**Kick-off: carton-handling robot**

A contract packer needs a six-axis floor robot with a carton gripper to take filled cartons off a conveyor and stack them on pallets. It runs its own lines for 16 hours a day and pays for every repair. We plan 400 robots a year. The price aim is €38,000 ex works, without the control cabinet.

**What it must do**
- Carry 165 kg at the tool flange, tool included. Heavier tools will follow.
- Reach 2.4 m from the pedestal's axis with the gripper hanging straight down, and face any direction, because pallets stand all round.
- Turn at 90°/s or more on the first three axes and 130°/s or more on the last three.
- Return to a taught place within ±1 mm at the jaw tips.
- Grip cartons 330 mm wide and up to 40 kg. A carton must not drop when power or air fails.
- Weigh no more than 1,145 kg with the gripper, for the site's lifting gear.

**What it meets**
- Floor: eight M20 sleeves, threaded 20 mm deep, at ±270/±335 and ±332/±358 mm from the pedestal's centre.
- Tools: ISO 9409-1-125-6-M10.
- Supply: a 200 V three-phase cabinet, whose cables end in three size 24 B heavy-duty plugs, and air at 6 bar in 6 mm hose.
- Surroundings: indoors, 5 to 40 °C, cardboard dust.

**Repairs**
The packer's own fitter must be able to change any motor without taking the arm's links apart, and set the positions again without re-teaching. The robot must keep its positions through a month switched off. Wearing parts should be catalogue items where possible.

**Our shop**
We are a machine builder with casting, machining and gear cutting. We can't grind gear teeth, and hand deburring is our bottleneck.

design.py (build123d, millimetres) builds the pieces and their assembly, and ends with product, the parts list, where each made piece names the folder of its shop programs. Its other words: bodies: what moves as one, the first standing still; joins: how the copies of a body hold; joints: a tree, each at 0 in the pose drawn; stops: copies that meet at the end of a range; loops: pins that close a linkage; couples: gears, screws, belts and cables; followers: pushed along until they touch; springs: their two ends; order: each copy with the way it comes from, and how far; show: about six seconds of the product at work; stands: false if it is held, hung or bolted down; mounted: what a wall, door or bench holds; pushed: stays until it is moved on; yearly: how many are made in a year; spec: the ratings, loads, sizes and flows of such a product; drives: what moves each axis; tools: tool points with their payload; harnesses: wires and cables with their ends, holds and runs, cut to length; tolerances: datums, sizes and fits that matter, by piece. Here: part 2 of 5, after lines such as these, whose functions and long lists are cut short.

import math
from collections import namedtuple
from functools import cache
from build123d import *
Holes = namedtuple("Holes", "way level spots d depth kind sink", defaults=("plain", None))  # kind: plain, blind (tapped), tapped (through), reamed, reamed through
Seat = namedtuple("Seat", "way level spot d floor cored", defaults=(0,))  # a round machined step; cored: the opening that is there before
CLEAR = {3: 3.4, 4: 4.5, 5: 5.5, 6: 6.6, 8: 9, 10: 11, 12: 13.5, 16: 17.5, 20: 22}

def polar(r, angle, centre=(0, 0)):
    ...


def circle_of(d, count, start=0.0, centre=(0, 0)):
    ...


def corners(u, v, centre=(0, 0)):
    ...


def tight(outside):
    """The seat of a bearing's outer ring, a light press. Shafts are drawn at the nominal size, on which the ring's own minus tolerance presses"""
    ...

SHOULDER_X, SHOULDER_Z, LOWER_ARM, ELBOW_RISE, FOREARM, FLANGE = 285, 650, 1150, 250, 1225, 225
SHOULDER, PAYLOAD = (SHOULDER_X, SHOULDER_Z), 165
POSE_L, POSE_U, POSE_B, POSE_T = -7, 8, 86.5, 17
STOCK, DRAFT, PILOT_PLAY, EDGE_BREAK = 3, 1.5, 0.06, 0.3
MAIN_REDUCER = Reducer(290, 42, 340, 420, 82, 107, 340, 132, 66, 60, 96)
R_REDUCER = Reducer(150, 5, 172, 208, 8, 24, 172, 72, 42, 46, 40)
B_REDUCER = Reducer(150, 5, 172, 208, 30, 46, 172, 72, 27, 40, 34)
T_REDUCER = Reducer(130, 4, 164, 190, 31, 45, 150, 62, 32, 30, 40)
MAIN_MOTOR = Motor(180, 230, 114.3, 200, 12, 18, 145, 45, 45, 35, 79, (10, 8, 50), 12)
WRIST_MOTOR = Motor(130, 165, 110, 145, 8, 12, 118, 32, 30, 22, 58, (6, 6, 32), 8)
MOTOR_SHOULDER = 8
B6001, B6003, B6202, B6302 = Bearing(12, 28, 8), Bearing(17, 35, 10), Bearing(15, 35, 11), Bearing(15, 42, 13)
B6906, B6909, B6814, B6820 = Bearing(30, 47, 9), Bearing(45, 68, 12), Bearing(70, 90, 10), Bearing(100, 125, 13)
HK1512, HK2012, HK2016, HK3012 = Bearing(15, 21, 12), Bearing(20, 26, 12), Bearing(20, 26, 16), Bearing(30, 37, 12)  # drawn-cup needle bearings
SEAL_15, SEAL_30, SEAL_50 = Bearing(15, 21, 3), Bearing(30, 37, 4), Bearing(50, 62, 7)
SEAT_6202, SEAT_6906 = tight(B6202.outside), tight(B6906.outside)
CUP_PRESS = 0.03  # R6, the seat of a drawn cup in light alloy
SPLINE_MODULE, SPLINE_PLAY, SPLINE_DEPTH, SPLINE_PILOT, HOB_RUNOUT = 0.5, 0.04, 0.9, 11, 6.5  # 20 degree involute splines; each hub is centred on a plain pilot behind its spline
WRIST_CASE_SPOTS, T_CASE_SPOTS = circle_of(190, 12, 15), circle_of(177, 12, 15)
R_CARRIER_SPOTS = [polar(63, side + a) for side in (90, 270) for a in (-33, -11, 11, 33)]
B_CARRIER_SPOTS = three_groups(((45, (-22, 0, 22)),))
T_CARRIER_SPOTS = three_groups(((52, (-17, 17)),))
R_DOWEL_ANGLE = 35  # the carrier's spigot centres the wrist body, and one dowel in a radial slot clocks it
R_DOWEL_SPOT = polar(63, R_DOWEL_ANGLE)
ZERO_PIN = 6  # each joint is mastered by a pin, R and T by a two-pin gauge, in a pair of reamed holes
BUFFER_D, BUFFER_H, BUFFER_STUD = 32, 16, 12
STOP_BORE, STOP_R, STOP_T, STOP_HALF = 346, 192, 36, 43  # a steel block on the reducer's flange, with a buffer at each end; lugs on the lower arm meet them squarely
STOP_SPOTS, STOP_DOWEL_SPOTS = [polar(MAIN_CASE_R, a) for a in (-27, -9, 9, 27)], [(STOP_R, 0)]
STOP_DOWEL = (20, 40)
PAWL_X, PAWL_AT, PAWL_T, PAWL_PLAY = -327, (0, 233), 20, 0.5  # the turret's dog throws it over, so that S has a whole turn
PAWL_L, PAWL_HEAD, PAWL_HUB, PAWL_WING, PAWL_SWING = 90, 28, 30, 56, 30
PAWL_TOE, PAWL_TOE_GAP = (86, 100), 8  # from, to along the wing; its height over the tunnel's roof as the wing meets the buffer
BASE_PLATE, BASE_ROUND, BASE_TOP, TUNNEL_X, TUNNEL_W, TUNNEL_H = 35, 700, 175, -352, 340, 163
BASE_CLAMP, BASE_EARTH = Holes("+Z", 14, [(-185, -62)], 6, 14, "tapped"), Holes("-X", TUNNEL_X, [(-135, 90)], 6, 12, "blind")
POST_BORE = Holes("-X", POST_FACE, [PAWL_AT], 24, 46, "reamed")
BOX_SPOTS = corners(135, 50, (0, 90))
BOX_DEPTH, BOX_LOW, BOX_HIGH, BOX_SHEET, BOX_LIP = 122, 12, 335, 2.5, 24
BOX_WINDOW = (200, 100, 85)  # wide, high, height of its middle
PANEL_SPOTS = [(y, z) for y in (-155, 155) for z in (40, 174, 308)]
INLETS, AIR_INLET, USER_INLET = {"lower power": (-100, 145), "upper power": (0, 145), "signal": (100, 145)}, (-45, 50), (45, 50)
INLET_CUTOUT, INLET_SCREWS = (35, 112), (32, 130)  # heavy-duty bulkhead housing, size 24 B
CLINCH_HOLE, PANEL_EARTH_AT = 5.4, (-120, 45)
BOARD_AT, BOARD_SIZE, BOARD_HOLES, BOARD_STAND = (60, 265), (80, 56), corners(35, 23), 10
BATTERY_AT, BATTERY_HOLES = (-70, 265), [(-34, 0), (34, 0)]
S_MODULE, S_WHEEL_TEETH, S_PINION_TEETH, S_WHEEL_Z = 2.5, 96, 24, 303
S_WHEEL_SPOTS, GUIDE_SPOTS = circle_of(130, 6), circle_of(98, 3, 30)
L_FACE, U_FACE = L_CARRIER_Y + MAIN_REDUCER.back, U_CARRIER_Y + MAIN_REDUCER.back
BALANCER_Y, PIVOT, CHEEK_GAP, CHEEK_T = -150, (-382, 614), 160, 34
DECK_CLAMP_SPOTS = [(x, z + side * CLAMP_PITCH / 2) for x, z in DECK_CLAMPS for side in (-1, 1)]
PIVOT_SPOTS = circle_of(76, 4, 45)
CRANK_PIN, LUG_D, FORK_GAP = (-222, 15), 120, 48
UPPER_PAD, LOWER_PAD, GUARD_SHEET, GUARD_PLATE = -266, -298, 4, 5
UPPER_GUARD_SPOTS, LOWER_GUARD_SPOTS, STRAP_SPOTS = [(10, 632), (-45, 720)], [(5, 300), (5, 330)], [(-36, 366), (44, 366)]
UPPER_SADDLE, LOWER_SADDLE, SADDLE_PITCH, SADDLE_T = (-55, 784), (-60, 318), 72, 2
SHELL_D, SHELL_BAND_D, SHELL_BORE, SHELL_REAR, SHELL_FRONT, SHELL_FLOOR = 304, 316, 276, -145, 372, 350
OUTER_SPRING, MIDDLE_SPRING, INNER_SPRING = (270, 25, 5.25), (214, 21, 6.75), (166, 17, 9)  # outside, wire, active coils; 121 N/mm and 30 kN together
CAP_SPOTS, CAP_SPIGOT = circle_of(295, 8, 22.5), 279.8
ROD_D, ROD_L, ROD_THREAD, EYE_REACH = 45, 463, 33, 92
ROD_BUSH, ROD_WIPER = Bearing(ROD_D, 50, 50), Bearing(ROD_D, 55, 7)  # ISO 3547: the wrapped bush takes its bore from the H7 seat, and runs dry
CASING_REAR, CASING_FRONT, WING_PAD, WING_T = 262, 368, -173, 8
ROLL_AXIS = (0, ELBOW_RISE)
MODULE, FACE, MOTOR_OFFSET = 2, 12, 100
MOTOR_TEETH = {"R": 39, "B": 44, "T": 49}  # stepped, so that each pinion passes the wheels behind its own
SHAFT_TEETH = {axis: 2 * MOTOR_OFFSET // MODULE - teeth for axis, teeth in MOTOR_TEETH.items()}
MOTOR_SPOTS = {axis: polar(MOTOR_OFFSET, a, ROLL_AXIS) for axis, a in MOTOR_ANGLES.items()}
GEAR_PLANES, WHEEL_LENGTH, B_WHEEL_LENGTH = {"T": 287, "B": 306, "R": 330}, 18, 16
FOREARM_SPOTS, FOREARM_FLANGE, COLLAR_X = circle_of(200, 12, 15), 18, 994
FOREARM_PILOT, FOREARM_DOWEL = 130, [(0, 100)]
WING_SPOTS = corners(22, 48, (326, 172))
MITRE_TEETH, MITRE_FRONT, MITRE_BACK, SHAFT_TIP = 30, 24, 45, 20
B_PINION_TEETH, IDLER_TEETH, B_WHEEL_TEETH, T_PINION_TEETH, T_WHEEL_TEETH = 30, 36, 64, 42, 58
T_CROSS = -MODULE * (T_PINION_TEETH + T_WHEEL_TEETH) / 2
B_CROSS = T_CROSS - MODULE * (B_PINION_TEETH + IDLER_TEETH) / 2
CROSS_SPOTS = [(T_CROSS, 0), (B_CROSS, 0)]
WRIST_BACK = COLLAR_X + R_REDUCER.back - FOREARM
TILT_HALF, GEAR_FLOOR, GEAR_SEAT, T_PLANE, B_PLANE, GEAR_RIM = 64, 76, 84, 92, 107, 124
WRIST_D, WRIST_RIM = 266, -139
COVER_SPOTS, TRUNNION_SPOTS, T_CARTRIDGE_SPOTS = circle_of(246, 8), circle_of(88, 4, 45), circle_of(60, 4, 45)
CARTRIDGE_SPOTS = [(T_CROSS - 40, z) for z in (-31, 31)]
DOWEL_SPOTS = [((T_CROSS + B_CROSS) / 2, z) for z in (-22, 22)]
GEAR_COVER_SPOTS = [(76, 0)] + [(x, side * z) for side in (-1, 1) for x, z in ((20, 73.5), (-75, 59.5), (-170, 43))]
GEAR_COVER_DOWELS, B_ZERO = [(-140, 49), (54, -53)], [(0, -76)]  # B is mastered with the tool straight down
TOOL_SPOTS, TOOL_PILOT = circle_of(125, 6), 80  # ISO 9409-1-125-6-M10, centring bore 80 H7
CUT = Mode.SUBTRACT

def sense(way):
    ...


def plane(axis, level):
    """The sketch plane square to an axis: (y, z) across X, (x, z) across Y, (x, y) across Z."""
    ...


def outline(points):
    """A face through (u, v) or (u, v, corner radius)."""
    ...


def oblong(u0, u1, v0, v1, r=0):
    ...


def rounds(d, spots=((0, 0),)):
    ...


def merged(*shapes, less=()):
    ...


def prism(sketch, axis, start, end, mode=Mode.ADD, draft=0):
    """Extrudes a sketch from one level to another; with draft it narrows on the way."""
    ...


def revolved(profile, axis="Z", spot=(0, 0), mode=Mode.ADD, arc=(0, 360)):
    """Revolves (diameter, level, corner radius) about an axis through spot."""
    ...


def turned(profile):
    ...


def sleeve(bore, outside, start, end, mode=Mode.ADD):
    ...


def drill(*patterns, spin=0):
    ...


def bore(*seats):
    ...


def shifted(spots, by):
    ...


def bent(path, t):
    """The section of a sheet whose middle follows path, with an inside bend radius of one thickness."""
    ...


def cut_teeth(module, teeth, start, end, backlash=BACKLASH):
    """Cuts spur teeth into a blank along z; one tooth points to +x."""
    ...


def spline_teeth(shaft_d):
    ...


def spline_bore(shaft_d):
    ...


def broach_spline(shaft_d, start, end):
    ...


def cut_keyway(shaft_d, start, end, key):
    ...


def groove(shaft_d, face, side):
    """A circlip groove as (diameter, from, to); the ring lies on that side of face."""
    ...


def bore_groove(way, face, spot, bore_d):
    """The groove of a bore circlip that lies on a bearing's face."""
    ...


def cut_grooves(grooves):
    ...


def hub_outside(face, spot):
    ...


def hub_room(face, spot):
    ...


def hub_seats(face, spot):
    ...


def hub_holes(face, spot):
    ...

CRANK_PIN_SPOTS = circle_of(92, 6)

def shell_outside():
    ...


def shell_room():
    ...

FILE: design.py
SHELL_SEATS = {"cap face": Seat("-Z", SHELL_REAR - STOCK, (0, 0), 320, SHELL_REAR, SHELL_BORE),
               "cap spigot": Seat("-Z", SHELL_REAR, (0, 0), 280, SHELL_REAR + 6, SHELL_BORE),
               "collar face": Seat("+Z", 330 + STOCK, (0, 0), 74, 330, 44),
               "wiper": Seat("+Z", 330, (0, 0), ROD_WIPER.outside, 330 - ROD_WIPER.width, 44),
               "rod bush": Seat("+Z", 330 - ROD_WIPER.width, (0, 0), ROD_BUSH.outside, 269, 44),
               **{f"pivot face {way}": Seat(way, sense(way) * (CHEEK_GAP + 1.5), (0, 0), 116, sense(way) * (CHEEK_GAP - 1.5)) for way in ("+Y", "-Y")},
               **{f"pivot bush {way}": Seat(way, sense(way) * (CHEEK_GAP - 1.5), (0, 0), 55, sense(way) * 133) for way in ("+Y", "-Y")}}
SHELL_VENTS = Holes("+Z", SHELL_FRONT, circle_of(144, 4, 45), 6, SHELL_FRONT - SHELL_FLOOR)
SHELL_TAPS = Holes("-Z", SHELL_REAR, CAP_SPOTS, 8, 18, "blind")


def make_balancer_shell():
    with BuildPart() as part:
        add(shell_outside())
        add(shell_room(), mode=CUT)
        bore(*SHELL_SEATS.values())
        drill(SHELL_TAPS, SHELL_VENTS)
    return part.part


@cache
def cap_outside():
    with BuildPart() as part:
        revolved([(0, -5 - STOCK), (SHELL_BAND_D + 1, -5 - STOCK), (SHELL_BAND_D - 2, 22, 12), (262, 48, 24), (0, 48)])
    return part.part


def cap_room():
    with BuildPart() as part:
        revolved([(0, 38), (244, 38, 18), (264, -5 - STOCK), (260, -25), (0, -25)])
    return part.part


CAP_HOLES = Holes("+Z", 42, CAP_SPOTS, CLEAR[8], 42, sink=(15, 27))


def make_balancer_cap():
    with BuildPart() as part:
        add(cap_outside())
        add(cap_room(), mode=CUT)
        sleeve(0, 330, -20, -5, CUT)
        sleeve(CAP_SPIGOT, 330, -20, 0, CUT)
        drill(CAP_HOLES)
    return part.part


# ================================================================ elbow casing
GEAR_CASE = {CASING_REAR - STOCK: [(-168, -50, 25), (-168, 98, 36), (-50, 138, 70), (146, 138, 34), (146, -138, 20), (-84, -138, 20)],
             325: [(-164, -50, 30), (-158, 84, 60), (-52, 134, 80), (142, 134, 56), (142, -138, 20), (-84, -138, 20)],
             CASING_FRONT - 6: [(-134, -50, 40), (-128, 66, 70), (-52, 124, 80), (134, 124, 80), (136, -138, 20), (-84, -138, 20)]}
CASING_ROOF, CASING_FAR, WEB_T, WEB_TOP, WEB_BLEND = 104, 112, 22, 122, 60
END_WALL, GEAR_ROOM_REAR, CORE_WINDOW_D, CORE_WINDOW_AT = 22, 284, 100, (212, 22)
CASING_HAUNCH, POCKET_WINDOW = [(CASING_FAR, 84), (CASING_FAR + 30, 122), (CASING_FAR, 122)], (-140, -92, 134, 184, 10)
CASING_BOX = [(137, -112, 14), (200, -112, 30), (CASING_FRONT - 8, 52, 16), (CASING_FRONT - 8, 140), (CASING_REAR - STOCK, 140), (CASING_REAR - STOCK, CASING_ROOF, 5), (137, CASING_ROOF, 14)]
CASING_WEB = [(160, CASING_ROOF), (CASING_REAR, CASING_ROOF), (CASING_REAR, 190), (CASING_REAR - STOCK, 190), (CASING_REAR - STOCK, WEB_TOP, WEB_BLEND), (160, WEB_TOP)]


@cache
def casing_outside():
    with BuildPart() as part:
        loft([plane("X", x) * outline([(y, z + ELBOW_RISE, r) for y, z, r in rim]) for x, rim in GEAR_CASE.items()])
        prism(rounds(236, [ROLL_AXIS]), "X", 340, CASING_FRONT + STOCK)
        prism(outline(CASING_BOX), "Y", U_FACE + 3, CASING_FAR)
        prism(outline(CASING_WEB), "Y", U_FACE + 3, U_FACE + 3 + WEB_T)  # ties the gear case's rear wall to the hub
        prism(outline(CASING_HAUNCH), "X", CASING_REAR - STOCK, CASING_FRONT - 8)  # carries its far wall
        hub_outside(U_FACE, (0, 0))
        # pad for the cable bracket with its gussets, and the two mounting bars on top
        prism(outline([(250, 76, 8), (335, 84, 14), (360, 110, 8), (360, 240, 8), (272, 240, 8), (272, 120)]), "Y", -80, WING_PAD - STOCK)
        prism(outline([(256, -50, 3), (356, 52, 3), (356, 100), (340, 100), (340, 58), (272, -12), (272, 100), (256, 100)]), "Y", -80, -116)
        prism(oblong(282, 342, 222, 278, 8), "Y", 130, OUTLET_PAD)
        for x0, x1 in ((276, 298), (320, 358)):
            prism(oblong(x0, x1, -62, 70, 6), "Z", 355, 397, draft=3)
    return part.part


@cache
def casing_rooms():
    """Gear room of the wrist drives, the box below it and the grease room of the U axis"""
    with BuildPart() as part:
        hub_room(U_FACE, (0, 0))
        prism(rounds(176, [ROLL_AXIS]), "X", GEAR_ROOM_REAR, 345)
        prism(outline([(-136, 218, 10), (-132, 318, 50), (-46, 364, 60), (120, 364, 60), (120, 138, 20), (40, 138, 20), (40, 218)]), "X", GEAR_ROOM_REAR, 339)
        prism(rounds(FOREARM_PILOT - 8, [ROLL_AXIS]), "X", 340, CASING_FRONT + 30)
        for axis, spot in MOTOR_SPOTS.items():
            prism(rounds(102, [spot]), "X", CASING_REAR - 30, {"T": 312, "B": 335, "R": 346}[axis])
        prism(rounds(44, [MOTOR_SPOTS["T"]]), "X", 300, 338)
        # the box is closed at its far end, but for the window that holds its core
        prism(outline([(150, -98, 8), (194, -98, 20), (346, 58, 8), (346, 90, 8), (150, 90, 8)]), "Y", -44, CASING_FAR - END_WALL)
        prism(rounds(CORE_WINDOW_D, [CORE_WINDOW_AT]), "Y", CASING_FAR - END_WALL, 160)
        prism(oblong(278, 344, 80, 122, 8), "Y", 6, CASING_FAR - END_WALL)
        prism(outline([(232, -58, 8), (346, 58, 8), (346, 90, 8), (222, 90, 8)]), "Y", -72, -19)
        # the rear wall runs down past the pocket behind the bracket pad
        prism(outline([(-150, 108, 8), (-98, 108, 6), (-98, 124, 6), (-4, 124, 6), (-4, 143, 6), (-60, 156, 30), (-98, 202, 4), (-150, 202, 8)]), "X", GEAR_ROOM_REAR, 346)
        prism(oblong(*POCKET_WINDOW), "X", 225, GEAR_ROOM_REAR)
    return part.part


T_BEARING_X, T_FLOAT = 273, 1  # the T shaft's rear bearing slides this far either way, as forearm and shaft grow unlike
T_BEARING_FLOOR = T_BEARING_X + B6001.width + T_FLOAT
T_BEARING_GROOVE = bore_groove("-X", T_BEARING_X - T_FLOAT, ROLL_AXIS, B6001.outside)  # its circlip keeps the shaft in while the wrist is off
CASING_SEATS = {**hub_seats(U_FACE, (0, 0)),
                "forearm face": Seat("+X", CASING_FRONT + STOCK, ROLL_AXIS, 240, CASING_FRONT, FOREARM_PILOT - 8),
                "forearm spigot": Seat("+X", CASING_FRONT, ROLL_AXIS, FOREARM_PILOT, 344, FOREARM_PILOT - 8),
                **{f"{axis} motor pilot": Seat("-X", CASING_REAR, spot, WRIST_MOTOR.pilot, CASING_REAR + (42 if axis == "T" else 8), 102) for axis, spot in MOTOR_SPOTS.items()},
                "sealing cap": Seat("-X", CASING_REAR, ROLL_AXIS, 32, CASING_REAR + 5),
                "T shaft bearing": Seat("-X", CASING_REAR + 5, ROLL_AXIS, B6001.outside, T_BEARING_FLOOR),
                "T shaft passage": Seat("-X", T_BEARING_FLOOR, ROLL_AXIS, 24, 285),
                "bracket pad": Seat("-Y", WING_PAD - STOCK, (310, 158), 210, WING_PAD)}
CASING_GREASE = [Holes("+Z", 397, [(335, 0)], 10, 33, "tapped", (20, 2)), Holes("+Y", 146, [(312, 180)], 10, 26, "tapped", (20, 6))]
OUTLET_AT, OUTLET_PAD, OUTLET_HOLES = (312, 250), 147, [(-16, 0), (16, 0)]
CASING_TIES = [Holes("+Y", U_FACE + 50, [polar(178, 63)], 6, 19, "blind", (26, 9)), Holes("+Y", CASING_FAR, [(190, 97)], 6, 12, "blind")]
# the forearm's screws in front of the motors go through the wall and are sealed
CASING_THROUGH = Holes("+X", CASING_FRONT, [spot for spot in shifted(FOREARM_SPOTS, ROLL_AXIS) if any(math.dist(spot, at) < 50 for at in MOTOR_SPOTS.values())], 10, 29, "tapped")
CASING_HOLES = [*hub_holes(U_FACE, (0, 0)), CASING_THROUGH,
                Holes("+X", CASING_FRONT, [spot for spot in shifted(FOREARM_SPOTS, ROLL_AXIS) if spot not in CASING_THROUGH.spots], 10, 22.5, "blind"),
                Holes("+X", CASING_FRONT, shifted(FOREARM_DOWEL, ROLL_AXIS), 10, 11, "reamed"),
                Holes("-X", CASING_REAR, [p for spot in MOTOR_SPOTS.values() for p in circle_of(WRIST_MOTOR.circle, 4, 45, spot)], 8, 15, "blind"),
                Holes("-Y", WING_PAD, WING_SPOTS, 8, 16, "blind"), Holes("+Y", OUTLET_PAD, shifted(OUTLET_HOLES, OUTLET_AT), 5, 12, "blind"), *CASING_TIES, *CASING_GREASE]
MOTOR_FACES = [(-215, 200, 212, 392, 0), (4, 200, 110, 250, 31.5)]


def make_elbow_casing():
    with BuildPart() as part:
        add(casing_outside())
        add(casing_rooms(), mode=CUT)
        prism(merged(*[oblong(*face) for face in MOTOR_FACES]), "X", CASING_REAR, CASING_REAR - STOCK, CUT)
        bore(*CASING_SEATS.values(), T_BEARING_GROOVE)
        drill(*CASING_HOLES)
    return part.part


# ================================================================ forearm, along its own z from the casing's face
FOREARM_L, FOREARM_SPIGOT = COLLAR_X - CASING_FRONT, FOREARM_PILOT - PILOT_PLAY
FOREARM_FLANGE_D, COLLAR_D, RIM_CHAMFER = 226, 210, 1
R_TUBE_FLOAT = 0.6  # behind the front bearing's outer ring, as the warm forearm grows more than the steel tube


@cache
def forearm_outside():
    with BuildPart() as part:
        revolved([(0, -20 - STOCK), (FOREARM_PILOT + 6, -20 - STOCK), (FOREARM_PILOT + 8, -STOCK), (FOREARM_FLANGE_D, -STOCK + 1), (FOREARM_FLANGE_D, FOREARM_FLANGE + 2),
                  (166, FOREARM_FLANGE + 3, 5), (160, 188, 4), (148, 196, 4), (144, 450, 40), (208, 516, 30), (COLLAR_D, FOREARM_L + 2), (0, FOREARM_L + 4)])
    return part.part


@cache
def forearm_room():
    with BuildPart() as part:
        revolved([(0, -70), (56, -70), (56, 4), (136, 34, 20), (136, 174), (121, 197), (117, 452, 20), (160, 505, 10), (140, 520, 6), (56, 520), (56, 544), (150, 544, 5),
                  (164, 570), (164, FOREARM_L + 60), (0, FOREARM_L + 60)])
    return part.part


FOREARM_SEATS = {"rear bearing": Seat("-Z", -20, (0, 0), tight(B6909.outside), -8, 56),
                 "rear seal": Seat("-Z", -8, (0, 0), SEAL_50.outside, 1, 56),
                 "collar face": Seat("+Z", FOREARM_L + 4, (0, 0), 214, FOREARM_L, 164),
                 "reducer spigot": Seat("+Z", FOREARM_L, (0, 0), R_REDUCER.spigot_d, FOREARM_L - 50, 164),
                 "front bearing": Seat("+Z", 544, (0, 0), tight(B6909.outside), 532 - R_TUBE_FLOAT, 56),
                 "front seal": Seat("+Z", 532 - R_TUBE_FLOAT, (0, 0), SEAL_50.outside, 523, 56)}
FOREARM_BOLTS = Holes("-Z", 0, FOREARM_SPOTS, CLEAR[10], FOREARM_FLANGE)
FOREARM_HEAD_FACE = (180, FOREARM_FLANGE, FOREARM_FLANGE + 6)
FOREARM_TAPS = Holes("+Z", FOREARM_L, WRIST_CASE_SPOTS, 8, 21, "blind")
FOREARM_PINS = [Holes("-Z", 0, FOREARM_DOWEL, 10.02, 11, "reamed"), Holes("+Y", 105, [(0, FOREARM_L - 12)], ZERO_PIN, 8, "reamed")]
FOREARM_GREASE = [Holes(way, sense(way) * 105, [(0, 558)], 10, 30, "tapped", (20, 4)) for way in ("-X", "+X")]
FOREARM_TIE = Holes("+X", 83, [(0, 110)], 6, 16, "tapped", (24, 3))


def make_forearm():
    with BuildPart() as part:
        add(forearm_outside())
        add(forearm_room(), mode=CUT)
        sleeve(0, 240, -30, -20, CUT)
        sleeve(FOREARM_SPIGOT, 240, -30, 0, CUT)
        sleeve(FOREARM_HEAD_FACE[0], 240, *FOREARM_HEAD_FACE[1:], CUT)
        bore(*FOREARM_SEATS.values())
        for d, level in ((FOREARM_FLANGE_D, FOREARM_FLANGE), (COLLAR_D, FOREARM_L)):
            revolved([(d - 4 * RIM_CHAMFER, level + RIM_CHAMFER), (d + 2 * RIM_CHAMFER, level + RIM_CHAMFER), (d + 2 * RIM_CHAMFER, level - 2 * RIM_CHAMFER)], mode=CUT)
        drill(FOREARM_BOLTS, FOREARM_TAPS, *FOREARM_PINS, *FOREARM_GREASE, FOREARM_TIE)
    return part.part


# ================================================================ wrist body and tilting housing
def gear_cheek(inset=0.0):
    """The outline of the wrist's gear cheek, or of the room in it."""
    r, end, side = 82 - inset, -206 + inset / 2, 44 - inset * 0.7
    x, z = polar(r, 102)
    return merged(rounds(2 * r), outline([(x, z), (-100, 60.5 - inset, 100), (end, side, 18), (end, -side, 18), (-100, inset - 60.5, 100), (x, -z)]))


T_PEDESTAL, T_NOSE_X = Holes("-X", T_CROSS - 14, [(0, 0)], 24, 20), T_CROSS - 9  # a ball bearing in it locates the T shaft beside its mitre gear
T_NOSE_SEAT = Seat("-X", T_PEDESTAL.level, (0, 0), tight(B6001.outside), T_NOSE_X + B6001.width, T_PEDESTAL.d)
T_NOSE_GROOVE = bore_groove("-X", T_NOSE_X, (0, 0), B6001.outside)  # its circlip takes the T mitre's thrust
PEDESTAL_TOP, PEDESTAL_HALF, NOSE_POCKET = 18, 22, 14


@cache
def wrist_outside():
    with BuildPart() as part:
        revolved([(0, WRIST_BACK - 4), (170, WRIST_BACK - 4), (168, WRIST_BACK + 15, 3), (0, WRIST_BACK + 15)], "X")
        prism(outline([(WRIST_BACK + 5, -41), (T_CROSS + 41, -41, 40), (T_CROSS + 41, 41, 40), (WRIST_BACK + 5, 41)]), "Y", -72, 72)
        revolved([(0, WRIST_RIM - STOCK), (WRIST_D, WRIST_RIM - STOCK), (WRIST_D, -100, 6), (WRIST_D - 14, -90, 6), (WRIST_D - 18, -TILT_HALF - 4, 6), (0, -TILT_HALF - 4)], "Y")
        loft([plane("X", WRIST_BACK + 10) * oblong(-78, -68.5, -26, 26, 4), plane("X", -112) * oblong(-130, -68.5, -54, 54, 18)])
        prism(gear_cheek(), "Y", TILT_HALF + 3, GEAR_RIM + STOCK)
    return part.part


@cache
def wrist_rooms():
    with BuildPart() as part:
        prism(gear_cheek(12.5), "Y", GEAR_FLOOR + STOCK, GEAR_RIM + 25)
        prism(merged(rounds(67, CROSS_SPOTS), oblong(B_CROSS, T_CROSS, -14, 14)), "Y", -36, GEAR_FLOOR + STOCK)
        prism(oblong(-164, -122, -18, 18, 12), "Y", -86, -20)
        prism(rounds(66), "X", WRIST_BACK - 30, T_CROSS - 8)
        prism(rounds(144), "X", WRIST_BACK - 30, WRIST_BACK - 2)
        prism(oblong(-60, PEDESTAL_TOP, -PEDESTAL_HALF, PEDESTAL_HALF, 12), "X", T_PEDESTAL.level, T_CROSS + 36, CUT)  # the pedestal that carries the T shaft's nose
        prism(oblong(T_CROSS + 4, T_CROSS + 28, -NOSE_POCKET, NOSE_POCKET, 6), "Y", -NOSE_POCKET, PEDESTAL_TOP)  # pliers reach the nose's circlip here
        revolved([(0, WRIST_RIM - 25), (222, WRIST_RIM - 25), (220, -97), (164, -97), (164, -TILT_HALF + 2), (0, -TILT_HALF + 2)], "Y")
    return part.part


B_CASE_Y = -TILT_HALF - B_REDUCER.front
WRIST_SEATS = {"carrier spigot": Seat("-X", WRIST_BACK - 4, (0, 0), R_REDUCER.nose_d, WRIST_BACK, 66),
               "cover face": Seat("-Y", WRIST_RIM - STOCK, (0, 0), WRIST_D + 4, WRIST_RIM, 220),
               "reducer face": Seat("-Y", -97, (0, 0), 212, B_CASE_Y, 164),
               "reducer spigot": Seat("-Y", B_CASE_Y, (0, 0), B_REDUCER.body_d, -TILT_HALF + 2, 164),
               "flange face": Seat("+Y", GEAR_FLOOR + STOCK, (0, 0), 108, GEAR_FLOOR),
               "trunnion": Seat("-Y", TILT_HALF + 2, (0, 0), 70.04, GEAR_FLOOR + 1)}
CARTRIDGE_BED = (B_CROSS - 33.5, T_CROSS + 38, -37.5, 37.5, 33)
WRIST_BOLTS = Holes("+X", WRIST_BACK + 15, R_CARRIER_SPOTS, CLEAR[10], 15, sink=(21, 2))
DOWEL_SLOT, DOWEL_SLOT_FLOOR = (14, 10.02), WRIST_BACK + 10
WRIST_GREASE = Holes("-Z", -WRIST_D / 2, [(0, -112)], 10, 24, "tapped", (18, 3))
WRIST_ZEROS = [Holes("+Z", 84.5, [(WRIST_BACK + 7, 0)], ZERO_PIN, 8, "reamed"), Holes("+Y", GEAR_RIM, B_ZERO, ZERO_PIN, GEAR_RIM - TILT_HALF - 3, "reamed through")]
WRIST_TOOLING = Holes("-Y", B_CASE_Y, [WRIST_CASE_SPOTS[k] for k in (0, 3, 8, 11)], 8, 26, "tapped")  # four go right through, for the fixture's screws
GEAR_RIM_PINS = Holes("+Y", GEAR_RIM, GEAR_COVER_DOWELS, 4, 10, "reamed")
WRIST_HOLES = [WRIST_TOOLING, Holes("-Y", B_CASE_Y, [spot for spot in WRIST_CASE_SPOTS if spot not in WRIST_TOOLING.spots], 8, 19, "blind"),
               Holes("-Y", WRIST_RIM, COVER_SPOTS, 5, 12, "blind"), Holes("+Y", GEAR_RIM, GEAR_COVER_SPOTS, 5, 12, "blind"),
               Holes("+Y", GEAR_FLOOR, TRUNNION_SPOTS, 5, 9, "tapped"), Holes("+Y", GEAR_FLOOR, CARTRIDGE_SPOTS, 6, 14, "blind"), Holes("+Y", GEAR_FLOOR, DOWEL_SPOTS, 4, 10, "reamed"),
               GEAR_RIM_PINS, T_PEDESTAL]


def dowel_slot():
    with BuildSketch() as sketch:
        with Locations(R_DOWEL_SPOT):
            SlotOverall(*DOWEL_SLOT, rotation=R_DOWEL_ANGLE)
    return sketch.sketch


def make_wrist_body():
    with BuildPart() as part:
        add(wrist_outside())
        add(wrist_rooms(), mode=CUT)
        prism(oblong(-220, 100, -100, 100), "Y", GEAR_RIM, GEAR_RIM + STOCK, CUT)
        prism(oblong(*CARTRIDGE_BED), "Y", GEAR_FLOOR, GEAR_RIM, CUT)
        bore(*WRIST_SEATS.values(), T_NOSE_SEAT, T_NOSE_GROOVE)
        prism(dowel_slot(), "X", WRIST_BACK, DOWEL_SLOT_FLOOR, CUT)
        drill(WRIST_BOLTS, *WRIST_HOLES, WRIST_GREASE, *WRIST_ZEROS)
    return part.part


TOOL_FLANGE_T = 20
T_CASE_Z = TOOL_FLANGE_T - FLANGE + T_REDUCER.back
T_CARTRIDGE_Z, B_BEARING_Y = -112, -61


@cache
def tilt_outside():
    with BuildPart() as part:
        revolved([(0, -40), (62, -40), (62, -76, 30), (140, -121, 60), (190, -141, 5), (190, T_CASE_Z - STOCK), (0, T_CASE_Z - STOCK)])
        prism(merged(rounds(112), outline([(-30, 0), (-30, -80), (-56, -128), (56, -128), (30, -80), (30, 0)])), "Y", -TILT_HALF - STOCK, TILT_HALF + STOCK)
        for side in (-1, 1):
            prism(rounds(WRIST_D + 4), "Y", side * (TILT_HALF + STOCK), side * 100, CUT)
    return part.part


@cache
def tilt_room():
    with BuildPart() as part:
        prism(rounds(80), "Y", -31, TILT_HALF + 30)
        revolved([(0, -20), (38, -20), (38, T_CARTRIDGE_Z - STOCK), (72, T_CARTRIDGE_Z - STOCK), (76, -143), (144, -143), (144, T_CASE_Z - 30), (0, T_CASE_Z - 30)])
    return part.part


TILT_SEATS = {"far face": Seat("+Y", TILT_HALF + STOCK, (0, 0), WRIST_D + 4, TILT_HALF, 80),
              "support bearing": Seat("+Y", TILT_HALF, (0, 0), tight(B6814.outside), 44, 80),
              "gear room": Seat("+Y", 44, (0, 0), 87, -34),
              "near face": Seat("-Y", -TILT_HALF - STOCK, (0, 0), WRIST_D + 4, -TILT_HALF),
              "shaft bearing": Seat("-Y", -TILT_HALF, (0, 0), tight(B6003.outside), B_BEARING_Y + B6003.width),
              "shaft passage": Seat("-Y", B_BEARING_Y + B6003.width, (0, 0), 30, -30),
              "reducer face": Seat("-Z", T_CASE_Z - STOCK, (0, 0), 194, T_CASE_Z, 144),
              "reducer spigot": Seat("-Z", T_CASE_Z, (0, 0), T_REDUCER.spigot_d, -141, 72),
              "flange room": Seat("-Z", -141, (0, 0), 80, T_CARTRIDGE_Z, 38),
              "cartridge": Seat("-Z", T_CARTRIDGE_Z, (0, 0), 44, -34, 38)}
# inlet and outlet of the T reducer's grease, and the inlet of the mitres', which leaves through the gear cheek
TILT_GREASE = [*[Holes(way, sense(way) * 88, [(0, -126)], 10, 50, "tapped", (18, 26)) for way in ("+X", "-X")], Holes("-X", -56, [(0, 0)], 10, 14, "tapped", (18, 3))]
TILT_HOLES = [Holes("-Y", -TILT_HALF, B_CARRIER_SPOTS, 10, 20, "blind"), Holes("-Z", T_CASE_Z, T_CASE_SPOTS, 6, 13, "blind"),
              Holes("-Z", T_CARTRIDGE_Z, T_CARTRIDGE_SPOTS, 5, 10, "blind"), Holes("+Y", TILT_HALF, B_ZERO, ZERO_PIN, 10, "reamed"),
              Holes("+Y", 95, [(0, T_CASE_Z + 8)], ZERO_PIN, 8, "reamed"), *TILT_GREASE]


def make_tilting_housing():
    with BuildPart() as part:
        add(tilt_outside())
        add(tilt_room(), mode=CUT)
        bore(*TILT_SEATS.values())
        drill(*TILT_HOLES)
    return part.part


# ================================================================ gears
Gear = namedtuple("Gear", "module teeth start end profile bore key spline", defaults=(None,))


def gear(teeth, start, end, hub_d, hub_start, hub_end, bore_d, key=None, module=MODULE, recess=None):
    tip = module * (teeth + 2)
    near = [(hub_d, hub_start, 0.5), (hub_d, start)] if hub_start < start else []
    far = [(hub_d, end), (hub_d, hub_end, 0.5)] if hub_end > end else []
    inside = [(recess[0], hub_end, 0.5), recess, (bore_d, recess[1])] if recess else [(bore_d, hub_end, 0.5)]
    return Gear(module, teeth, start, end, [(bore_d, hub_start, 0.5), *near, (tip, start, 0.5), (tip, end, 0.5), *far, *inside], bore_d, key)


def splined_wheel(teeth, hub_d, hub_start, hub_end, shaft_d, side):
    """side: the end of the hub at which the shaft's tip, and so the spline, lies."""
    g, minor = gear(teeth, 0, FACE, hub_d, hub_start, hub_end, shaft_d), spline_bore(shaft_d)
    step, tip = (hub_start + SPLINE_PILOT, hub_end) if side > 0 else (hub_end - SPLINE_PILOT, hub_start)
    first, last = (shaft_d, minor)[::side]
    return g._replace(profile=[(first, hub_start, 0.5), *g.profile[1:-1], (last, hub_end, 0.5), (last, step), (first, step)], spline=sorted((step, tip)))


def motor_pinion(axis):
    start, seat = GEAR_PLANES[axis] - CASING_REAR - 1, WRIST_MOTOR.shaft + 1
    end = start + FACE + 2
    return gear(MOTOR_TEETH[axis], start, end, 40, MOTOR_SHOULDER, max(seat, end), WRIST_MOTOR.shaft_d, WRIST_MOTOR.key, recess=(30, seat) if end > seat else None)


IDLER_HUB = (HK2016.width - FACE) / 2
GEARS = {"S wheel": gear(S_WHEEL_TEETH, 0, 20, 0, 0, 20, 110, None, S_MODULE),
         "S pinion": gear(S_PINION_TEETH, 56, MAIN_MOTOR.shaft + 1, 52, MOTOR_SHOULDER, MAIN_MOTOR.shaft + 1, MAIN_MOTOR.shaft_d, MAIN_MOTOR.key, S_MODULE),
         **{f"{axis} motor pinion": motor_pinion(axis) for axis in "RBT"},
         "R shaft wheel": splined_wheel(SHAFT_TEETH["R"], 58, 0, WHEEL_LENGTH, 45, -1),
         "B shaft wheel": splined_wheel(SHAFT_TEETH["B"], 46, 0, B_WHEEL_LENGTH, 30, -1),
         "T shaft wheel": splined_wheel(SHAFT_TEETH["T"], 22, FACE - WHEEL_LENGTH, FACE, 15, -1),
         "B idler": gear(IDLER_TEETH, 0, FACE, 36, -IDLER_HUB, FACE + IDLER_HUB, tight(HK2016.outside)),
         "B axis wheel": splined_wheel(B_WHEEL_TEETH, 23.5, 0, WHEEL_LENGTH, 17, 1)}
S_WHEEL_HOLES = Holes("+Z", 20, S_WHEEL_SPOTS, CLEAR[6], 20, sink=(11, 7))


def spur_gear(name, *holes):
    g = GEARS[name]
    with BuildPart() as part:
        turned(g.profile)
        cut_teeth(g.module, g.teeth, g.start, g.end)
        if g.key:
            cut_keyway(g.bore, -10, 90, g.key)
        if g.spline:
            broach_spline(g.bore, *g.spline)
        drill(*holes)
    return part.part


def make_s_wheel():
    return spur_gear("S wheel", S_WHEEL_HOLES)


def make_s_pinion():
    return spur_gear("S pinion")


def make_r_motor_pinion():
    return spur_gear("R motor pinion")


def make_b_motor_pinion():
    return spur_gear("B motor pinion")


def make_t_motor_pinion():
    return spur_gear("T motor pinion")


def make_r_shaft_wheel():
    return spur_gear("R shaft wheel")


def make_b_shaft_wheel():
    return spur_gear("B shaft wheel")


def make_t_shaft_wheel():
    return spur_gear("T shaft wheel")


def make_b_idler():
    return spur_gear("B idler")


def make_b_axis_wheel():
    return spur_gear("B axis wheel")


# ================================================================ shafts
Shaft = namedtuple("Shaft", "profile splines grooves teeth", defaults=(None,))  # splines: diameter, from, to; teeth: count and plane of a gear that is cut on it
MITRE_SPLINE = MITRE_BACK - SPLINE_PILOT
T_APEX, B_APEX = FOREARM + T_CROSS - CASING_FRONT, FOREARM + B_CROSS - CASING_FRONT  # the long shafts count from the casing's face, like the forearm
T_REAR, B_REAR, R_REAR = (GEAR_PLANES[axis] - CASING_FRONT for axis in "TBR")
R_FRONT = 544
B_INPUT_Y, T_INPUT_Z = -TILT_HALF - B_REDUCER.length, 156
R_TAIL, B_TAIL, B_NOSE = R_REAR - 5, B_REAR - 5, B_APEX - SHAFT_TIP
R_SEAT, R_SEAT_END = tight(HK3012.outside), R_TAIL + HK3012.width + SEAL_30.width + 1  # each tube holds the needle bearing and the seal of the shaft inside it
B_SEAT, B_SEAT_END = tight(HK1512.outside), B_NOSE - HK1512.width - SEAL_15.width - 1

T_JOURNAL, T_HUB = T_BEARING_X - CASING_FRONT, T_REAR + FACE - WHEEL_LENGTH
T_NOSE = FOREARM + T_NOSE_X - CASING_FRONT
T_TIP = T_NOSE + B6001.width + 4
THRUST_WASHER, IDLER_WASHER_Y = (20.1, 35, 1), B_PLANE + FACE + IDLER_HUB + 0.1
CROSS_SEAT = B6302.bore + 0.011  # m5: a press in the bearing, and a light one in the mitre gear's pilot


def spline(shaft_d, tip, shoulder):
    """It runs from the tip to 0.5 into the pilot of the hub that stops at shoulder."""
    return (shaft_d, *sorted((tip, shoulder + math.copysign(SPLINE_PILOT - 0.5, tip - shoulder))))


def cross_pinion(teeth, level, collar=(), grooves=()):
    """A pinion cut on its shaft, between a ball bearing behind the mitre gear and a needle bearing in the gear cover."""
    tip, shoulder, end = MODULE * (teeth + 2), MITRE_BACK + B6302.width, GEAR_RIM + HK2012.width - 0.5
    return Shaft([(0, SHAFT_TIP), (CROSS_SEAT, SHAFT_TIP, 0.5), (CROSS_SEAT, shoulder), (22, shoulder), (22, level), (tip, level, 0.5), (tip, level + FACE, 0.5), *(collar or [(20, level + FACE)]),
                  (20, end, 0.5), (0, end)], [spline(15, SHAFT_TIP, MITRE_BACK)], [groove(15, MITRE_FRONT, -1), *grooves], (teeth, level))


SHAFTS = {"R drive tube": Shaft([(R_SEAT, R_TAIL), (45, R_TAIL, 0.5), (45, -8), (49.9, -8, 0.5), (49.9, R_FRONT - 12, 0.5), (45, R_FRONT - 12), (45, R_FRONT + 24, 0.5), (34, R_FRONT + 24),
                                 (34, R_SEAT_END), (R_SEAT, R_SEAT_END)],
                                [spline(45, R_TAIL, R_REAR + WHEEL_LENGTH), spline(45, R_FRONT + 24, R_FRONT)], [groove(45, R_REAR, -1)]),
          "B drive tube": Shaft([(20, B_TAIL), (30, B_TAIL, 0.5), (30, R_SEAT_END + 4), (32, R_SEAT_END + 4), (32, B_APEX - MITRE_BACK - B6906.width), (30, B_APEX - MITRE_BACK - B6906.width),
                                 (30, B_NOSE, 0.5), (B_SEAT, B_NOSE), (B_SEAT, B_SEAT_END), (20, B_SEAT_END)],
                                [spline(30, B_TAIL, B_REAR + B_WHEEL_LENGTH), spline(30, B_NOSE, B_APEX - MITRE_BACK)],
                                [groove(30, B_REAR, -1), groove(30, B_REAR + B_WHEEL_LENGTH, 1), groove(30, B_APEX - MITRE_FRONT, 1)]),
          "T drive shaft": Shaft([(0, T_JOURNAL - 4), (12, T_JOURNAL - 4, 0.5), (12, T_HUB), (15, T_HUB), (15, T_REAR + FACE), (18, T_REAR + FACE), (18, B_SEAT_END - 5), (15, B_SEAT_END - 5),
                                  (15, T_NOSE, 0.5), (12, T_NOSE), (12, T_TIP, 1), (0, T_TIP)],
                                 [spline(15, T_HUB, T_REAR + FACE), spline(15, T_NOSE, T_APEX - MITRE_BACK)],
                                 [groove(12, T_JOURNAL, -1), groove(15, T_APEX - MITRE_BACK, -1), groove(15, T_APEX - MITRE_FRONT, 1), groove(12, T_NOSE + B6001.width, 1)]),
          "B cross pinion": cross_pinion(B_PINION_TEETH, B_PLANE),
          "T cross pinion": cross_pinion(T_PINION_TEETH, T_PLANE, [(35, T_PLANE + FACE), *[(d, B_PLANE - IDLER_HUB - 0.1) for d in (35, 20)]], [groove(20, IDLER_WASHER_Y + THRUST_WASHER[2], 1)]),
          "B axis shaft": Shaft([(0, B_INPUT_Y - 3.5), (17, B_INPUT_Y - 3.5, 0.5), (17, B_BEARING_Y + B6003.width), (20, B_BEARING_Y + B6003.width), (20, B_PLANE), (17, B_PLANE),
                                 (17, B_PLANE + WHEEL_LENGTH), (12, B_PLANE + WHEEL_LENGTH), (12, GEAR_RIM + 1 + B6001.width, 0.5), (0, GEAR_RIM + 1 + B6001.width)],
                                [(17, B_INPUT_Y - 3.5, B_INPUT_Y + 20.5), spline(17, B_PLANE + WHEEL_LENGTH, B_PLANE)], [groove(17, B_INPUT_Y, -1)]),
          "T input shaft": Shaft([(0, SHAFT_TIP), (15, SHAFT_TIP, 0.5), (15, T_INPUT_Z + 3.5, 0.5), (0, T_INPUT_Z + 3.5)],
                                 [spline(15, SHAFT_TIP, MITRE_BACK), (15, T_INPUT_Z - 16.5, T_INPUT_Z + 3.5)], [groove(15, MITRE_FRONT, -1), groove(15, T_INPUT_Z, 1)]),
          "T hollow wheel": Shaft([(21.5, SHAFT_TIP, 0.5), (30, SHAFT_TIP, 0.5), (30, GEAR_SEAT), (35, GEAR_SEAT), (35, T_PLANE), (MODULE * (T_WHEEL_TEETH + 2), T_PLANE, 0.5),
                                   (MODULE * (T_WHEEL_TEETH + 2), T_PLANE + FACE, 0.5), (21.5, T_PLANE + FACE, 0.5)], [spline(30, SHAFT_TIP, MITRE_BACK)], [groove(30, MITRE_FRONT, -1)],
                                  (T_WHEEL_TEETH, T_PLANE))}
T_WHEEL_ACCESS = Holes("+Z", T_PLANE + FACE, circle_of(88, 4, 45 - 180 / T_WHEEL_TEETH), 12, FACE)  # a driver reaches the trunnion's screws through these


def shaft_grooves(s):
    """Those of its circlips, and a neck behind each spline, in which the hob runs out."""
    middle = (min(p[1] for p in s.profile) + max(p[1] for p in s.profile)) / 2
    return s.grooves + [(d - 4.6 * SPLINE_MODULE, *((end, end + HOB_RUNOUT) if end < middle else (start - HOB_RUNOUT, start))) for d, start, end in s.splines]


def shaft(name, *holes):
    s = SHAFTS[name]
    with BuildPart() as part:
        turned(s.profile)
        cut_grooves(shaft_grooves(s))
        for d, start, end in s.splines:
            cut_teeth(SPLINE_MODULE, spline_teeth(d), start, end, SPLINE_PLAY)
        if s.teeth:
            cut_teeth(MODULE, *s.teeth, s.teeth[1] + FACE)
        drill(*holes)
    return part.part


def make_r_drive_tube():
    return shaft("R drive tube")


def make_b_drive_tube():
    return shaft("B drive tube")


def make_t_drive_shaft():
    return shaft("T drive shaft")


def make_b_cross_pinion():
    return shaft("B cross pinion")


def make_t_cross_pinion():
    return shaft("T cross pinion")


def make_b_axis_shaft():
    return shaft("B axis shaft")


def make_t_input_shaft():
    return shaft("T input shaft")


def make_t_hollow_wheel():
    return shaft("T hollow wheel", T_WHEEL_ACCESS)


# ================================================================ other turned pieces: profile, then holes
PIN_DISTANCE = math.dist(PIVOT, polar(math.hypot(*CRANK_PIN), math.degrees(math.atan2(CRANK_PIN[1], CRANK_PIN[0])) - POSE_L, SHOULDER))
ROD_SHOULDER = PIN_DISTANCE - EYE_REACH - ROD_L
SPRING_FITTED = SHELL_FLOOR - ROD_SHOULDER + 12
TURNED = {"Cable guide": ([(54, -241, 8), (80 - PILOT_PLAY, -241, 2), (80 - PILOT_PLAY, 0), (112, 0), (112, 6, 1), (54, 6, 10)], [Holes("+Z", 6, GUIDE_SPOTS, CLEAR[5], 6)]),
          "Balancer rod": ([(0, -62), (ROD_THREAD, -62, 1.5), (ROD_THREAD, 0), (ROD_D - 0.06, 0, 1), (ROD_D - 0.06, ROD_L, 1), (ROD_THREAD, ROD_L), (ROD_THREAD, ROD_L + 38, 1.5),
                            (0, ROD_L + 38)], []),
          "Spring disc": ([(34, -32, 1), (80, -32), (270, -20, 1), (270, -12, 1), (128, -12), (128, 0, 2), (34, 0, 1)], []),
          "Pivot pin": ([(0, -59), (49.96, -59, 1), (49.96, 0), (100, 0), (100, 10, 2), (56, 10), (56, 13, 1), (0, 13)], [Holes("+Z", 10, PIVOT_SPOTS, CLEAR[8], 10, sink=(15, 5))]),
          "Crank pin": ([(0, -196), (39.97, -196, 1), (39.97, -83), (63.9, -83, 1), (63.9, 0), (112, 0), (112, 9, 1.5), (0, 9)],
                        [Holes("+Z", 9, CRANK_PIN_SPOTS, CLEAR[6], 9, sink=(11, 4))]),
          "Trunnion": ([(SEAT_6906, MITRE_BACK, 0.5), (70, MITRE_BACK, 1), (70, GEAR_FLOOR), (104, GEAR_FLOOR), (104, GEAR_SEAT, 0.5), (SEAT_6906, GEAR_SEAT, 0.5),
                        (SEAT_6906, GEAR_SEAT - 9), (43, GEAR_SEAT - 9), (43, MITRE_BACK + 9), (SEAT_6906, MITRE_BACK + 9)], [Holes("+Z", GEAR_SEAT, TRUNNION_SPOTS, CLEAR[5], 8)]),
          "T cartridge": ([(SEAT_6202, MITRE_BACK, 0.5), (44 - 0.04, MITRE_BACK, 1), (44 - 0.04, -T_CARTRIDGE_Z), (74, -T_CARTRIDGE_Z), (74, 120, 0.5), (SEAT_6202, 120, 0.5),
                           (SEAT_6202, 120 - B6202.width), (30, 120 - B6202.width), (30, MITRE_BACK + B6202.width), (SEAT_6202, MITRE_BACK + B6202.width)],
                          [Holes("+Z", 120, T_CARTRIDGE_SPOTS, CLEAR[5], 8)]),
          "Wrist cover": ([(0, 6), (208, 6), (208, 0), (WRIST_D, 0), (WRIST_D, 10, 2), (184, 10), (180, 12), (0, 12)],
                          [Holes("+Z", 10, COVER_SPOTS, CLEAR[5], 10, sink=(10, 5.5)), Holes("+Z", 12, [(22, 0)], 10, 6, "tapped")]),
          "Tool flange": ([(TOOL_PILOT, 0), (T_REDUCER.nose_d + PILOT_PLAY, 0), (T_REDUCER.nose_d + PILOT_PLAY, -3, 0.5), (160, -3, 0.5), (160, TOOL_FLANGE_T, 1), (TOOL_PILOT, TOOL_FLANGE_T, 1)],
                          [Holes("+Z", TOOL_FLANGE_T, T_CARRIER_SPOTS, CLEAR[10], TOOL_FLANGE_T, sink=(17.5, 11)), Holes("+Z", TOOL_FLANGE_T, TOOL_SPOTS, 10, TOOL_FLANGE_T + 3, "tapped"),
                           Holes("+Z", TOOL_FLANGE_T, [polar(62.5, -90)], 10, TOOL_FLANGE_T + 3, "reamed through"), Holes("+Y", 80, [(0, 8)], ZERO_PIN, 8, "reamed")])}
COVER_GROOVE = (184, 194, 8.5, 10)
ROD_RELIEFS = [(30, -4, 0), (30, ROD_L, ROD_L + 4)]


def turned_piece(name):
    profile, holes = TURNED[name]
    with BuildPart() as part:
        turned(profile)
        drill(*holes)
    return part.part


def make_cable_guide():
    return turned_piece("Cable guide")


def make_balancer_rod():
    with BuildPart() as part:
        add(turned_piece("Balancer rod"))
        cut_grooves(ROD_RELIEFS)
    return part.part


def make_spring_disc():
    return turned_piece("Spring disc")


def make_pivot_pin():
    return turned_piece("Pivot pin")


def make_crank_pin():
    return turned_piece("Crank pin")


def make_trunnion():
    return turned_piece("Trunnion")


def make_t_cartridge():
    return turned_piece("T cartridge")


def make_wrist_cover():
    with BuildPart() as part:
        add(turned_piece("Wrist cover"))
        sleeve(*COVER_GROOVE, CUT)
    return part.part


def make_tool_flange():
    return turned_piece("Tool flange")


def coil_spring(outside, wire, _):
    """The middle one of the nest is wound left-handed, so that the coils can't catch"""
    with BuildPart() as part:
        sleeve(outside - 2 * wire, outside, 0, SPRING_FITTED)
    return part.part


def make_outer_spring():
    return coil_spring(*OUTER_SPRING)


def make_middle_spring():
    return coil_spring(*MIDDLE_SPRING)


def make_inner_spring():
    return coil_spring(*INNER_SPRING)


# ================================================================ milled wrist pieces
CARTRIDGE_FLANGE, CARTRIDGE_SLEEVE, CARTRIDGE_END = (B_CROSS - 32.5, T_CROSS + 37, -36.5, 36.5, 32), 52, MITRE_BACK - 4.5
CARTRIDGE_SEATS = [Seat("-Z", CARTRIDGE_END, spot, tight(B6302.outside), MITRE_BACK + B6302.width) for spot in CROSS_SPOTS]
CARTRIDGE_PASSAGES = [Seat("+Z", GEAR_SEAT, spot, 35, MITRE_BACK + B6302.width - 1) for spot in CROSS_SPOTS]
CARTRIDGE_GROOVES = [bore_groove("-Z", MITRE_BACK, spot, B6302.outside) for spot in CROSS_SPOTS]
CARTRIDGE_HOLES = Holes("+Z", GEAR_SEAT, CARTRIDGE_SPOTS, CLEAR[6], GEAR_SEAT - GEAR_FLOOR)
CARTRIDGE_DOWELS = Holes("+Z", GEAR_SEAT, DOWEL_SPOTS, 4.02, GEAR_SEAT - GEAR_FLOOR, "reamed through")


def make_mitre_cartridge():
    with BuildPart() as part:
        prism(oblong(*CARTRIDGE_FLANGE), "Z", GEAR_FLOOR, GEAR_SEAT)
        prism(rounds(CARTRIDGE_SLEEVE, CROSS_SPOTS), "Z", CARTRIDGE_END, GEAR_FLOOR)
        bore(*CARTRIDGE_SEATS, *CARTRIDGE_PASSAGES, *CARTRIDGE_GROOVES)
        drill(CARTRIDGE_HOLES, CARTRIDGE_DOWELS)
    return part.part


GEAR_COVER_SEATS = {"B shaft bearing": Seat("-Z", 0, (0, 0), B6001.outside, 1.5 + B6001.width), "shaft relief": Seat("-Z", 1.5 + B6001.width, (0, 0), 23, 11),
                    **{f"{axis} pinion bearing": Seat("-Z", 0, spot, HK2012.outside - CUP_PRESS, HK2012.width) for axis, spot in zip("TB", CROSS_SPOTS)}}
GEAR_COVER_T = 15
GEAR_COVER_HOLES = [Holes("+Z", GEAR_COVER_T, GEAR_COVER_SPOTS, CLEAR[5], GEAR_COVER_T, sink=(10, 5.5)), Holes("+Z", GEAR_COVER_T, [(-133, -20), (54, 20)], 10, GEAR_COVER_T, "tapped"),
                    Holes("+Z", GEAR_COVER_T, [(-190, 0), (-22, 34)], 6, 9.5, "blind"), Holes("+Z", GEAR_COVER_T, [(x, -z) for x, z in B_ZERO], CLEAR[ZERO_PIN], GEAR_COVER_T)]
GEAR_COVER_PINS = Holes("-Z", 0, [(x, -z) for x, z in GEAR_COVER_DOWELS], 4.02, 8, "reamed")


def make_gear_cover():
    with BuildPart() as part:
        prism(gear_cheek(), "Z", 0, GEAR_COVER_T)
        bore(*GEAR_COVER_SEATS.values())
        drill(*GEAR_COVER_HOLES, GEAR_COVER_PINS)
    return part.part


# ================================================================ end stops
STOP_HOLES = [Holes("+Z", STOP_T, STOP_SPOTS, CLEAR[12], STOP_T, sink=(20, 13)), Holes("+Z", STOP_T, STOP_DOWEL_SPOTS, STOP_DOWEL[0] + 0.03, STOP_T, "reamed through")]
STOP_ENDS = {side * STOP_HALF: Holes(way, -side * BUFFER_H, [(STOP_R, STOP_T / 2)], 8, BUFFER_STUD + 2, "blind") for side, way in ((1, "+Y"), (-1, "-Y"))}  # turned by the angle


def stop_outline():
    apex = (BUFFER_H / math.sin(math.radians(STOP_HALF)), 0)
    with BuildSketch() as sketch:
        Circle(MAIN_REDUCER.flange_d / 2)
        Circle(STOP_BORE / 2, mode=CUT)
        add(outline([apex, *[polar(300, side * STOP_HALF, apex) for side in (-1, 1)]]), mode=Mode.INTERSECT)
    return sketch.sketch


def make_stop_block():
    with BuildPart() as part:
        prism(stop_outline(), "Z", 0, STOP_T)
        drill(*STOP_HOLES)
        for angle, holes in STOP_ENDS.items():
            drill(holes, spin=angle)
    return part.part


PAWL_BORE = Holes("+Z", PAWL_T, [(0, 0)], 25, PAWL_T, "reamed through")
PAWL_JOURNAL = PAWL_T + 2 * PAWL_PLAY
TURNED["Pawl pin"] = ([(0, -44), (POST_BORE.d + 0.04, -44, 1), (POST_BORE.d + 0.04, 0), (PAWL_BORE.d - 0.08, 0), (PAWL_BORE.d - 0.08, PAWL_JOURNAL), (34, PAWL_JOURNAL),
                       (34, PAWL_JOURNAL + 3, 0.5), (0, PAWL_JOURNAL + 3)], [])


def pawl_outline():
    """A round head for the dog, and two wings, each of which lies flat on its buffer at the end of the swing.
    Under a hard blow the wing's toe lands on the base before the head can duck under the dog"""
    wing = lambda out, up, r: (*polar(out, PAWL_SWING, polar(PAWL_HUB - up, PAWL_SWING - 90)), r)
    (inner, outer), sole = PAWL_TOE, TUNNEL_H + PAWL_TOE_GAP + PAWL_HUB - PAWL_AT[1]
    side = [wing(inner - 6, 0, 6), wing(inner, sole, 6), wing(outer, sole, 6), wing(outer, -3, 12), wing(inner - 3, 27, 12),
            (28, 37, 20), (9, PAWL_L - 8, 0)]
    return merged(outline([(0, -PAWL_HUB / math.cos(math.radians(PAWL_SWING)), PAWL_HUB), *side, *[(-u, v, r) for u, v, r in side[::-1]]]), rounds(PAWL_HEAD, [(0, PAWL_L)]))


def make_stop_pawl():
    with BuildPart() as part:
        prism(pawl_outline(), "Z", 0, PAWL_T)
        drill(PAWL_BORE)
    return part.part


def make_pawl_pin():
    return turned_piece("Pawl pin")


# ================================================================ sheet metal
def inlet_spots(at):
    return corners(INLET_SCREWS[0] / 2, INLET_SCREWS[1] / 2, at)


def inlet_outline(beyond, at=(0, 0)):
    u, v = (size / 2 + beyond for size in INLET_CUTOUT)
    return oblong(at[0] - u, at[0] + u, at[1] - v, at[1] + v, 2 + max(beyond, 0))


BOX_PATH = [(BOX_SHEET / 2 - BOX_DEPTH, BOX_LIP - TUNNEL_W / 2), (BOX_SHEET / 2 - BOX_DEPTH, (BOX_SHEET - TUNNEL_W) / 2), (-BOX_SHEET / 2, (BOX_SHEET - TUNNEL_W) / 2),
            (-BOX_SHEET / 2, (TUNNEL_W - BOX_SHEET) / 2), (BOX_SHEET / 2 - BOX_DEPTH, (TUNNEL_W - BOX_SHEET) / 2), (BOX_SHEET / 2 - BOX_DEPTH, TUNNEL_W / 2 - BOX_LIP)]
BOX_INSIDE = (BOX_LOW + BOX_SHEET, BOX_HIGH - BOX_SHEET)
BOX_HOLES = Holes("-X", -BOX_DEPTH, PANEL_SPOTS, CLINCH_HOLE, BOX_SHEET)
PANEL_HOLES = [Holes("-X", 0, [p for at in INLETS.values() for p in inlet_spots(at)] + [PANEL_EARTH_AT], CLINCH_HOLE, BOX_SHEET),
               Holes("-X", 0, shifted(BATTERY_HOLES, BATTERY_AT), CLEAR[4], BOX_SHEET), Holes("-X", 0, shifted(BOARD_HOLES, BOARD_AT), 4.2, BOX_SHEET)]


def box_openings():
    wide, high, middle = BOX_WINDOW
    return merged(oblong(-wide / 2, wide / 2, middle - high / 2, middle + high / 2, 12), rounds(CLEAR[8], BOX_SPOTS), rounds(CLEAR[6], BASE_EARTH.spots))


def panel_outline():
    return merged(oblong(-TUNNEL_W / 2, TUNNEL_W / 2, BOX_LOW, BOX_HIGH, 3),
                  less=[*[inlet_outline(0, at) for at in INLETS.values()], rounds(CLEAR[4] + 0.5, PANEL_SPOTS), rounds(16.2, [AIR_INLET, USER_INLET])])


def box_end_outline():
    return oblong(-BOX_DEPTH, 0, -TUNNEL_W / 2, TUNNEL_W / 2, 2 * BOX_SHEET)


def make_box_end():
    return flat_piece(box_end_outline(), BOX_SHEET)


def make_connector_box():
    with BuildPart() as part:
        prism(bent(BOX_PATH, BOX_SHEET), "Z", *BOX_INSIDE)
        prism(box_openings(), "X", 0, -BOX_SHEET, CUT)
        drill(BOX_HOLES)
    return part.part


def make_connector_panel():
    with BuildPart() as part:
        prism(panel_outline(), "X", 0, BOX_SHEET)
        drill(*PANEL_HOLES)
    return part.part


# a plate on the arm; a band is welded to its front edge and reaches back over the cable sleeve
Guard = namedtuple("Guard", "plate band_at screws saddle")
UPPER_GUARD = Guard([(-102, 762, 4), (-66, 740, 10), (-50, 612, 4), (28, 612, 4), (28, 868), (-72, 868, 4), (-72, 812, 4), (-102, 806, 4)], (28, 821), UPPER_GUARD_SPOTS, UPPER_SADDLE)
LOWER_GUARD = Guard([(-108, 232, 4), (18, 232), (18, 346, 4), (-108, 346, 4)], (18, 233), LOWER_GUARD_SPOTS, LOWER_SADDLE)
BAND_PATH, BAND_W = [(GUARD_SHEET / 2, 0), (GUARD_SHEET / 2, -76), (-154, -76)], 46


def saddle_spots(at):
    return [(at[0] + side * SADDLE_PITCH / 2, at[1]) for side in (-1, 1)]


def guard_taps(guard):
    return Holes("+Z", GUARD_PLATE, saddle_spots(guard.saddle), 4, GUARD_PLATE, "tapped")


def guard_outline(guard):
    return merged(outline(guard.plate), less=[rounds(CLEAR[6], guard.screws)])


def cable_guard(guard):
    with BuildPart() as part:
        prism(guard_outline(guard), "Z", 0, GUARD_PLATE)
        drill(guard_taps(guard))
    return part.part


def make_guard_band():
    return flat_piece(bent(BAND_PATH, GUARD_SHEET), BAND_W)


def make_upper_guard():
    return cable_guard(UPPER_GUARD)


def make_lower_guard():
    return cable_guard(LOWER_GUARD)


def flat_piece(sketch, thickness):
    with BuildPart() as part:
        prism(sketch, "Z", 0, thickness)
    return part.part


def strap_outline():
    return merged(oblong(-52, 60, 352, 380, 3), less=[rounds(CLEAR[6], STRAP_SPOTS)])


def make_pad_strap():
    return flat_piece(strap_outline(), GUARD_SHEET)


def deck_guard_outline():
    return merged(outline([(-30, 520, 5), (-30, 428, 5), (28, 428, 4), (24, 366, 5), (148, 366, 8), (168, 425, 12), (88, 462, 10), (88, 520, 5)]),
                  less=[rounds(CLEAR[6], DECK_CLAMP_SPOTS[2:])])


def make_deck_guard():
    return flat_piece(deck_guard_outline(), GUARD_SHEET)


def wing_outline():
    return merged(outline([(360, 110, 6), (360, 240, 6), (292, 246, 6), (280, 290, 14), (228, 290, 20), (132, 240, 6), (132, 214, 6), (286, 205, 10), (286, 110, 6)]),
                  less=[rounds(CLEAR[8], WING_SPOTS)])


def make_motor_shield():
    return flat_piece(wing_outline(), WING_T)


BRACKET_PATH, BRACKET_BAND = [(368, -GUARD_SHEET / 2), (284, -GUARD_SHEET / 2), (192, -145), (150, -145)], (150, 232)
BRACKET_FOOT = [(290, 150), (294, 108, 6), (368, 108, 6), (368, 150)]
BRACKET_HEAD = [(150, 150), (150, 232), (100, 232, 20), (62, 214, 12), (54, 186, 12), (88, 126, 14), (122, 120, 14)]
HOLDER_AT, HOLDER_LEAN, HOLDER_PITCH = (104, 178), 20, 66
HOLDER_SPOTS = [polar(HOLDER_PITCH / 2, HOLDER_LEAN + a, HOLDER_AT) for a in (90, 270)]
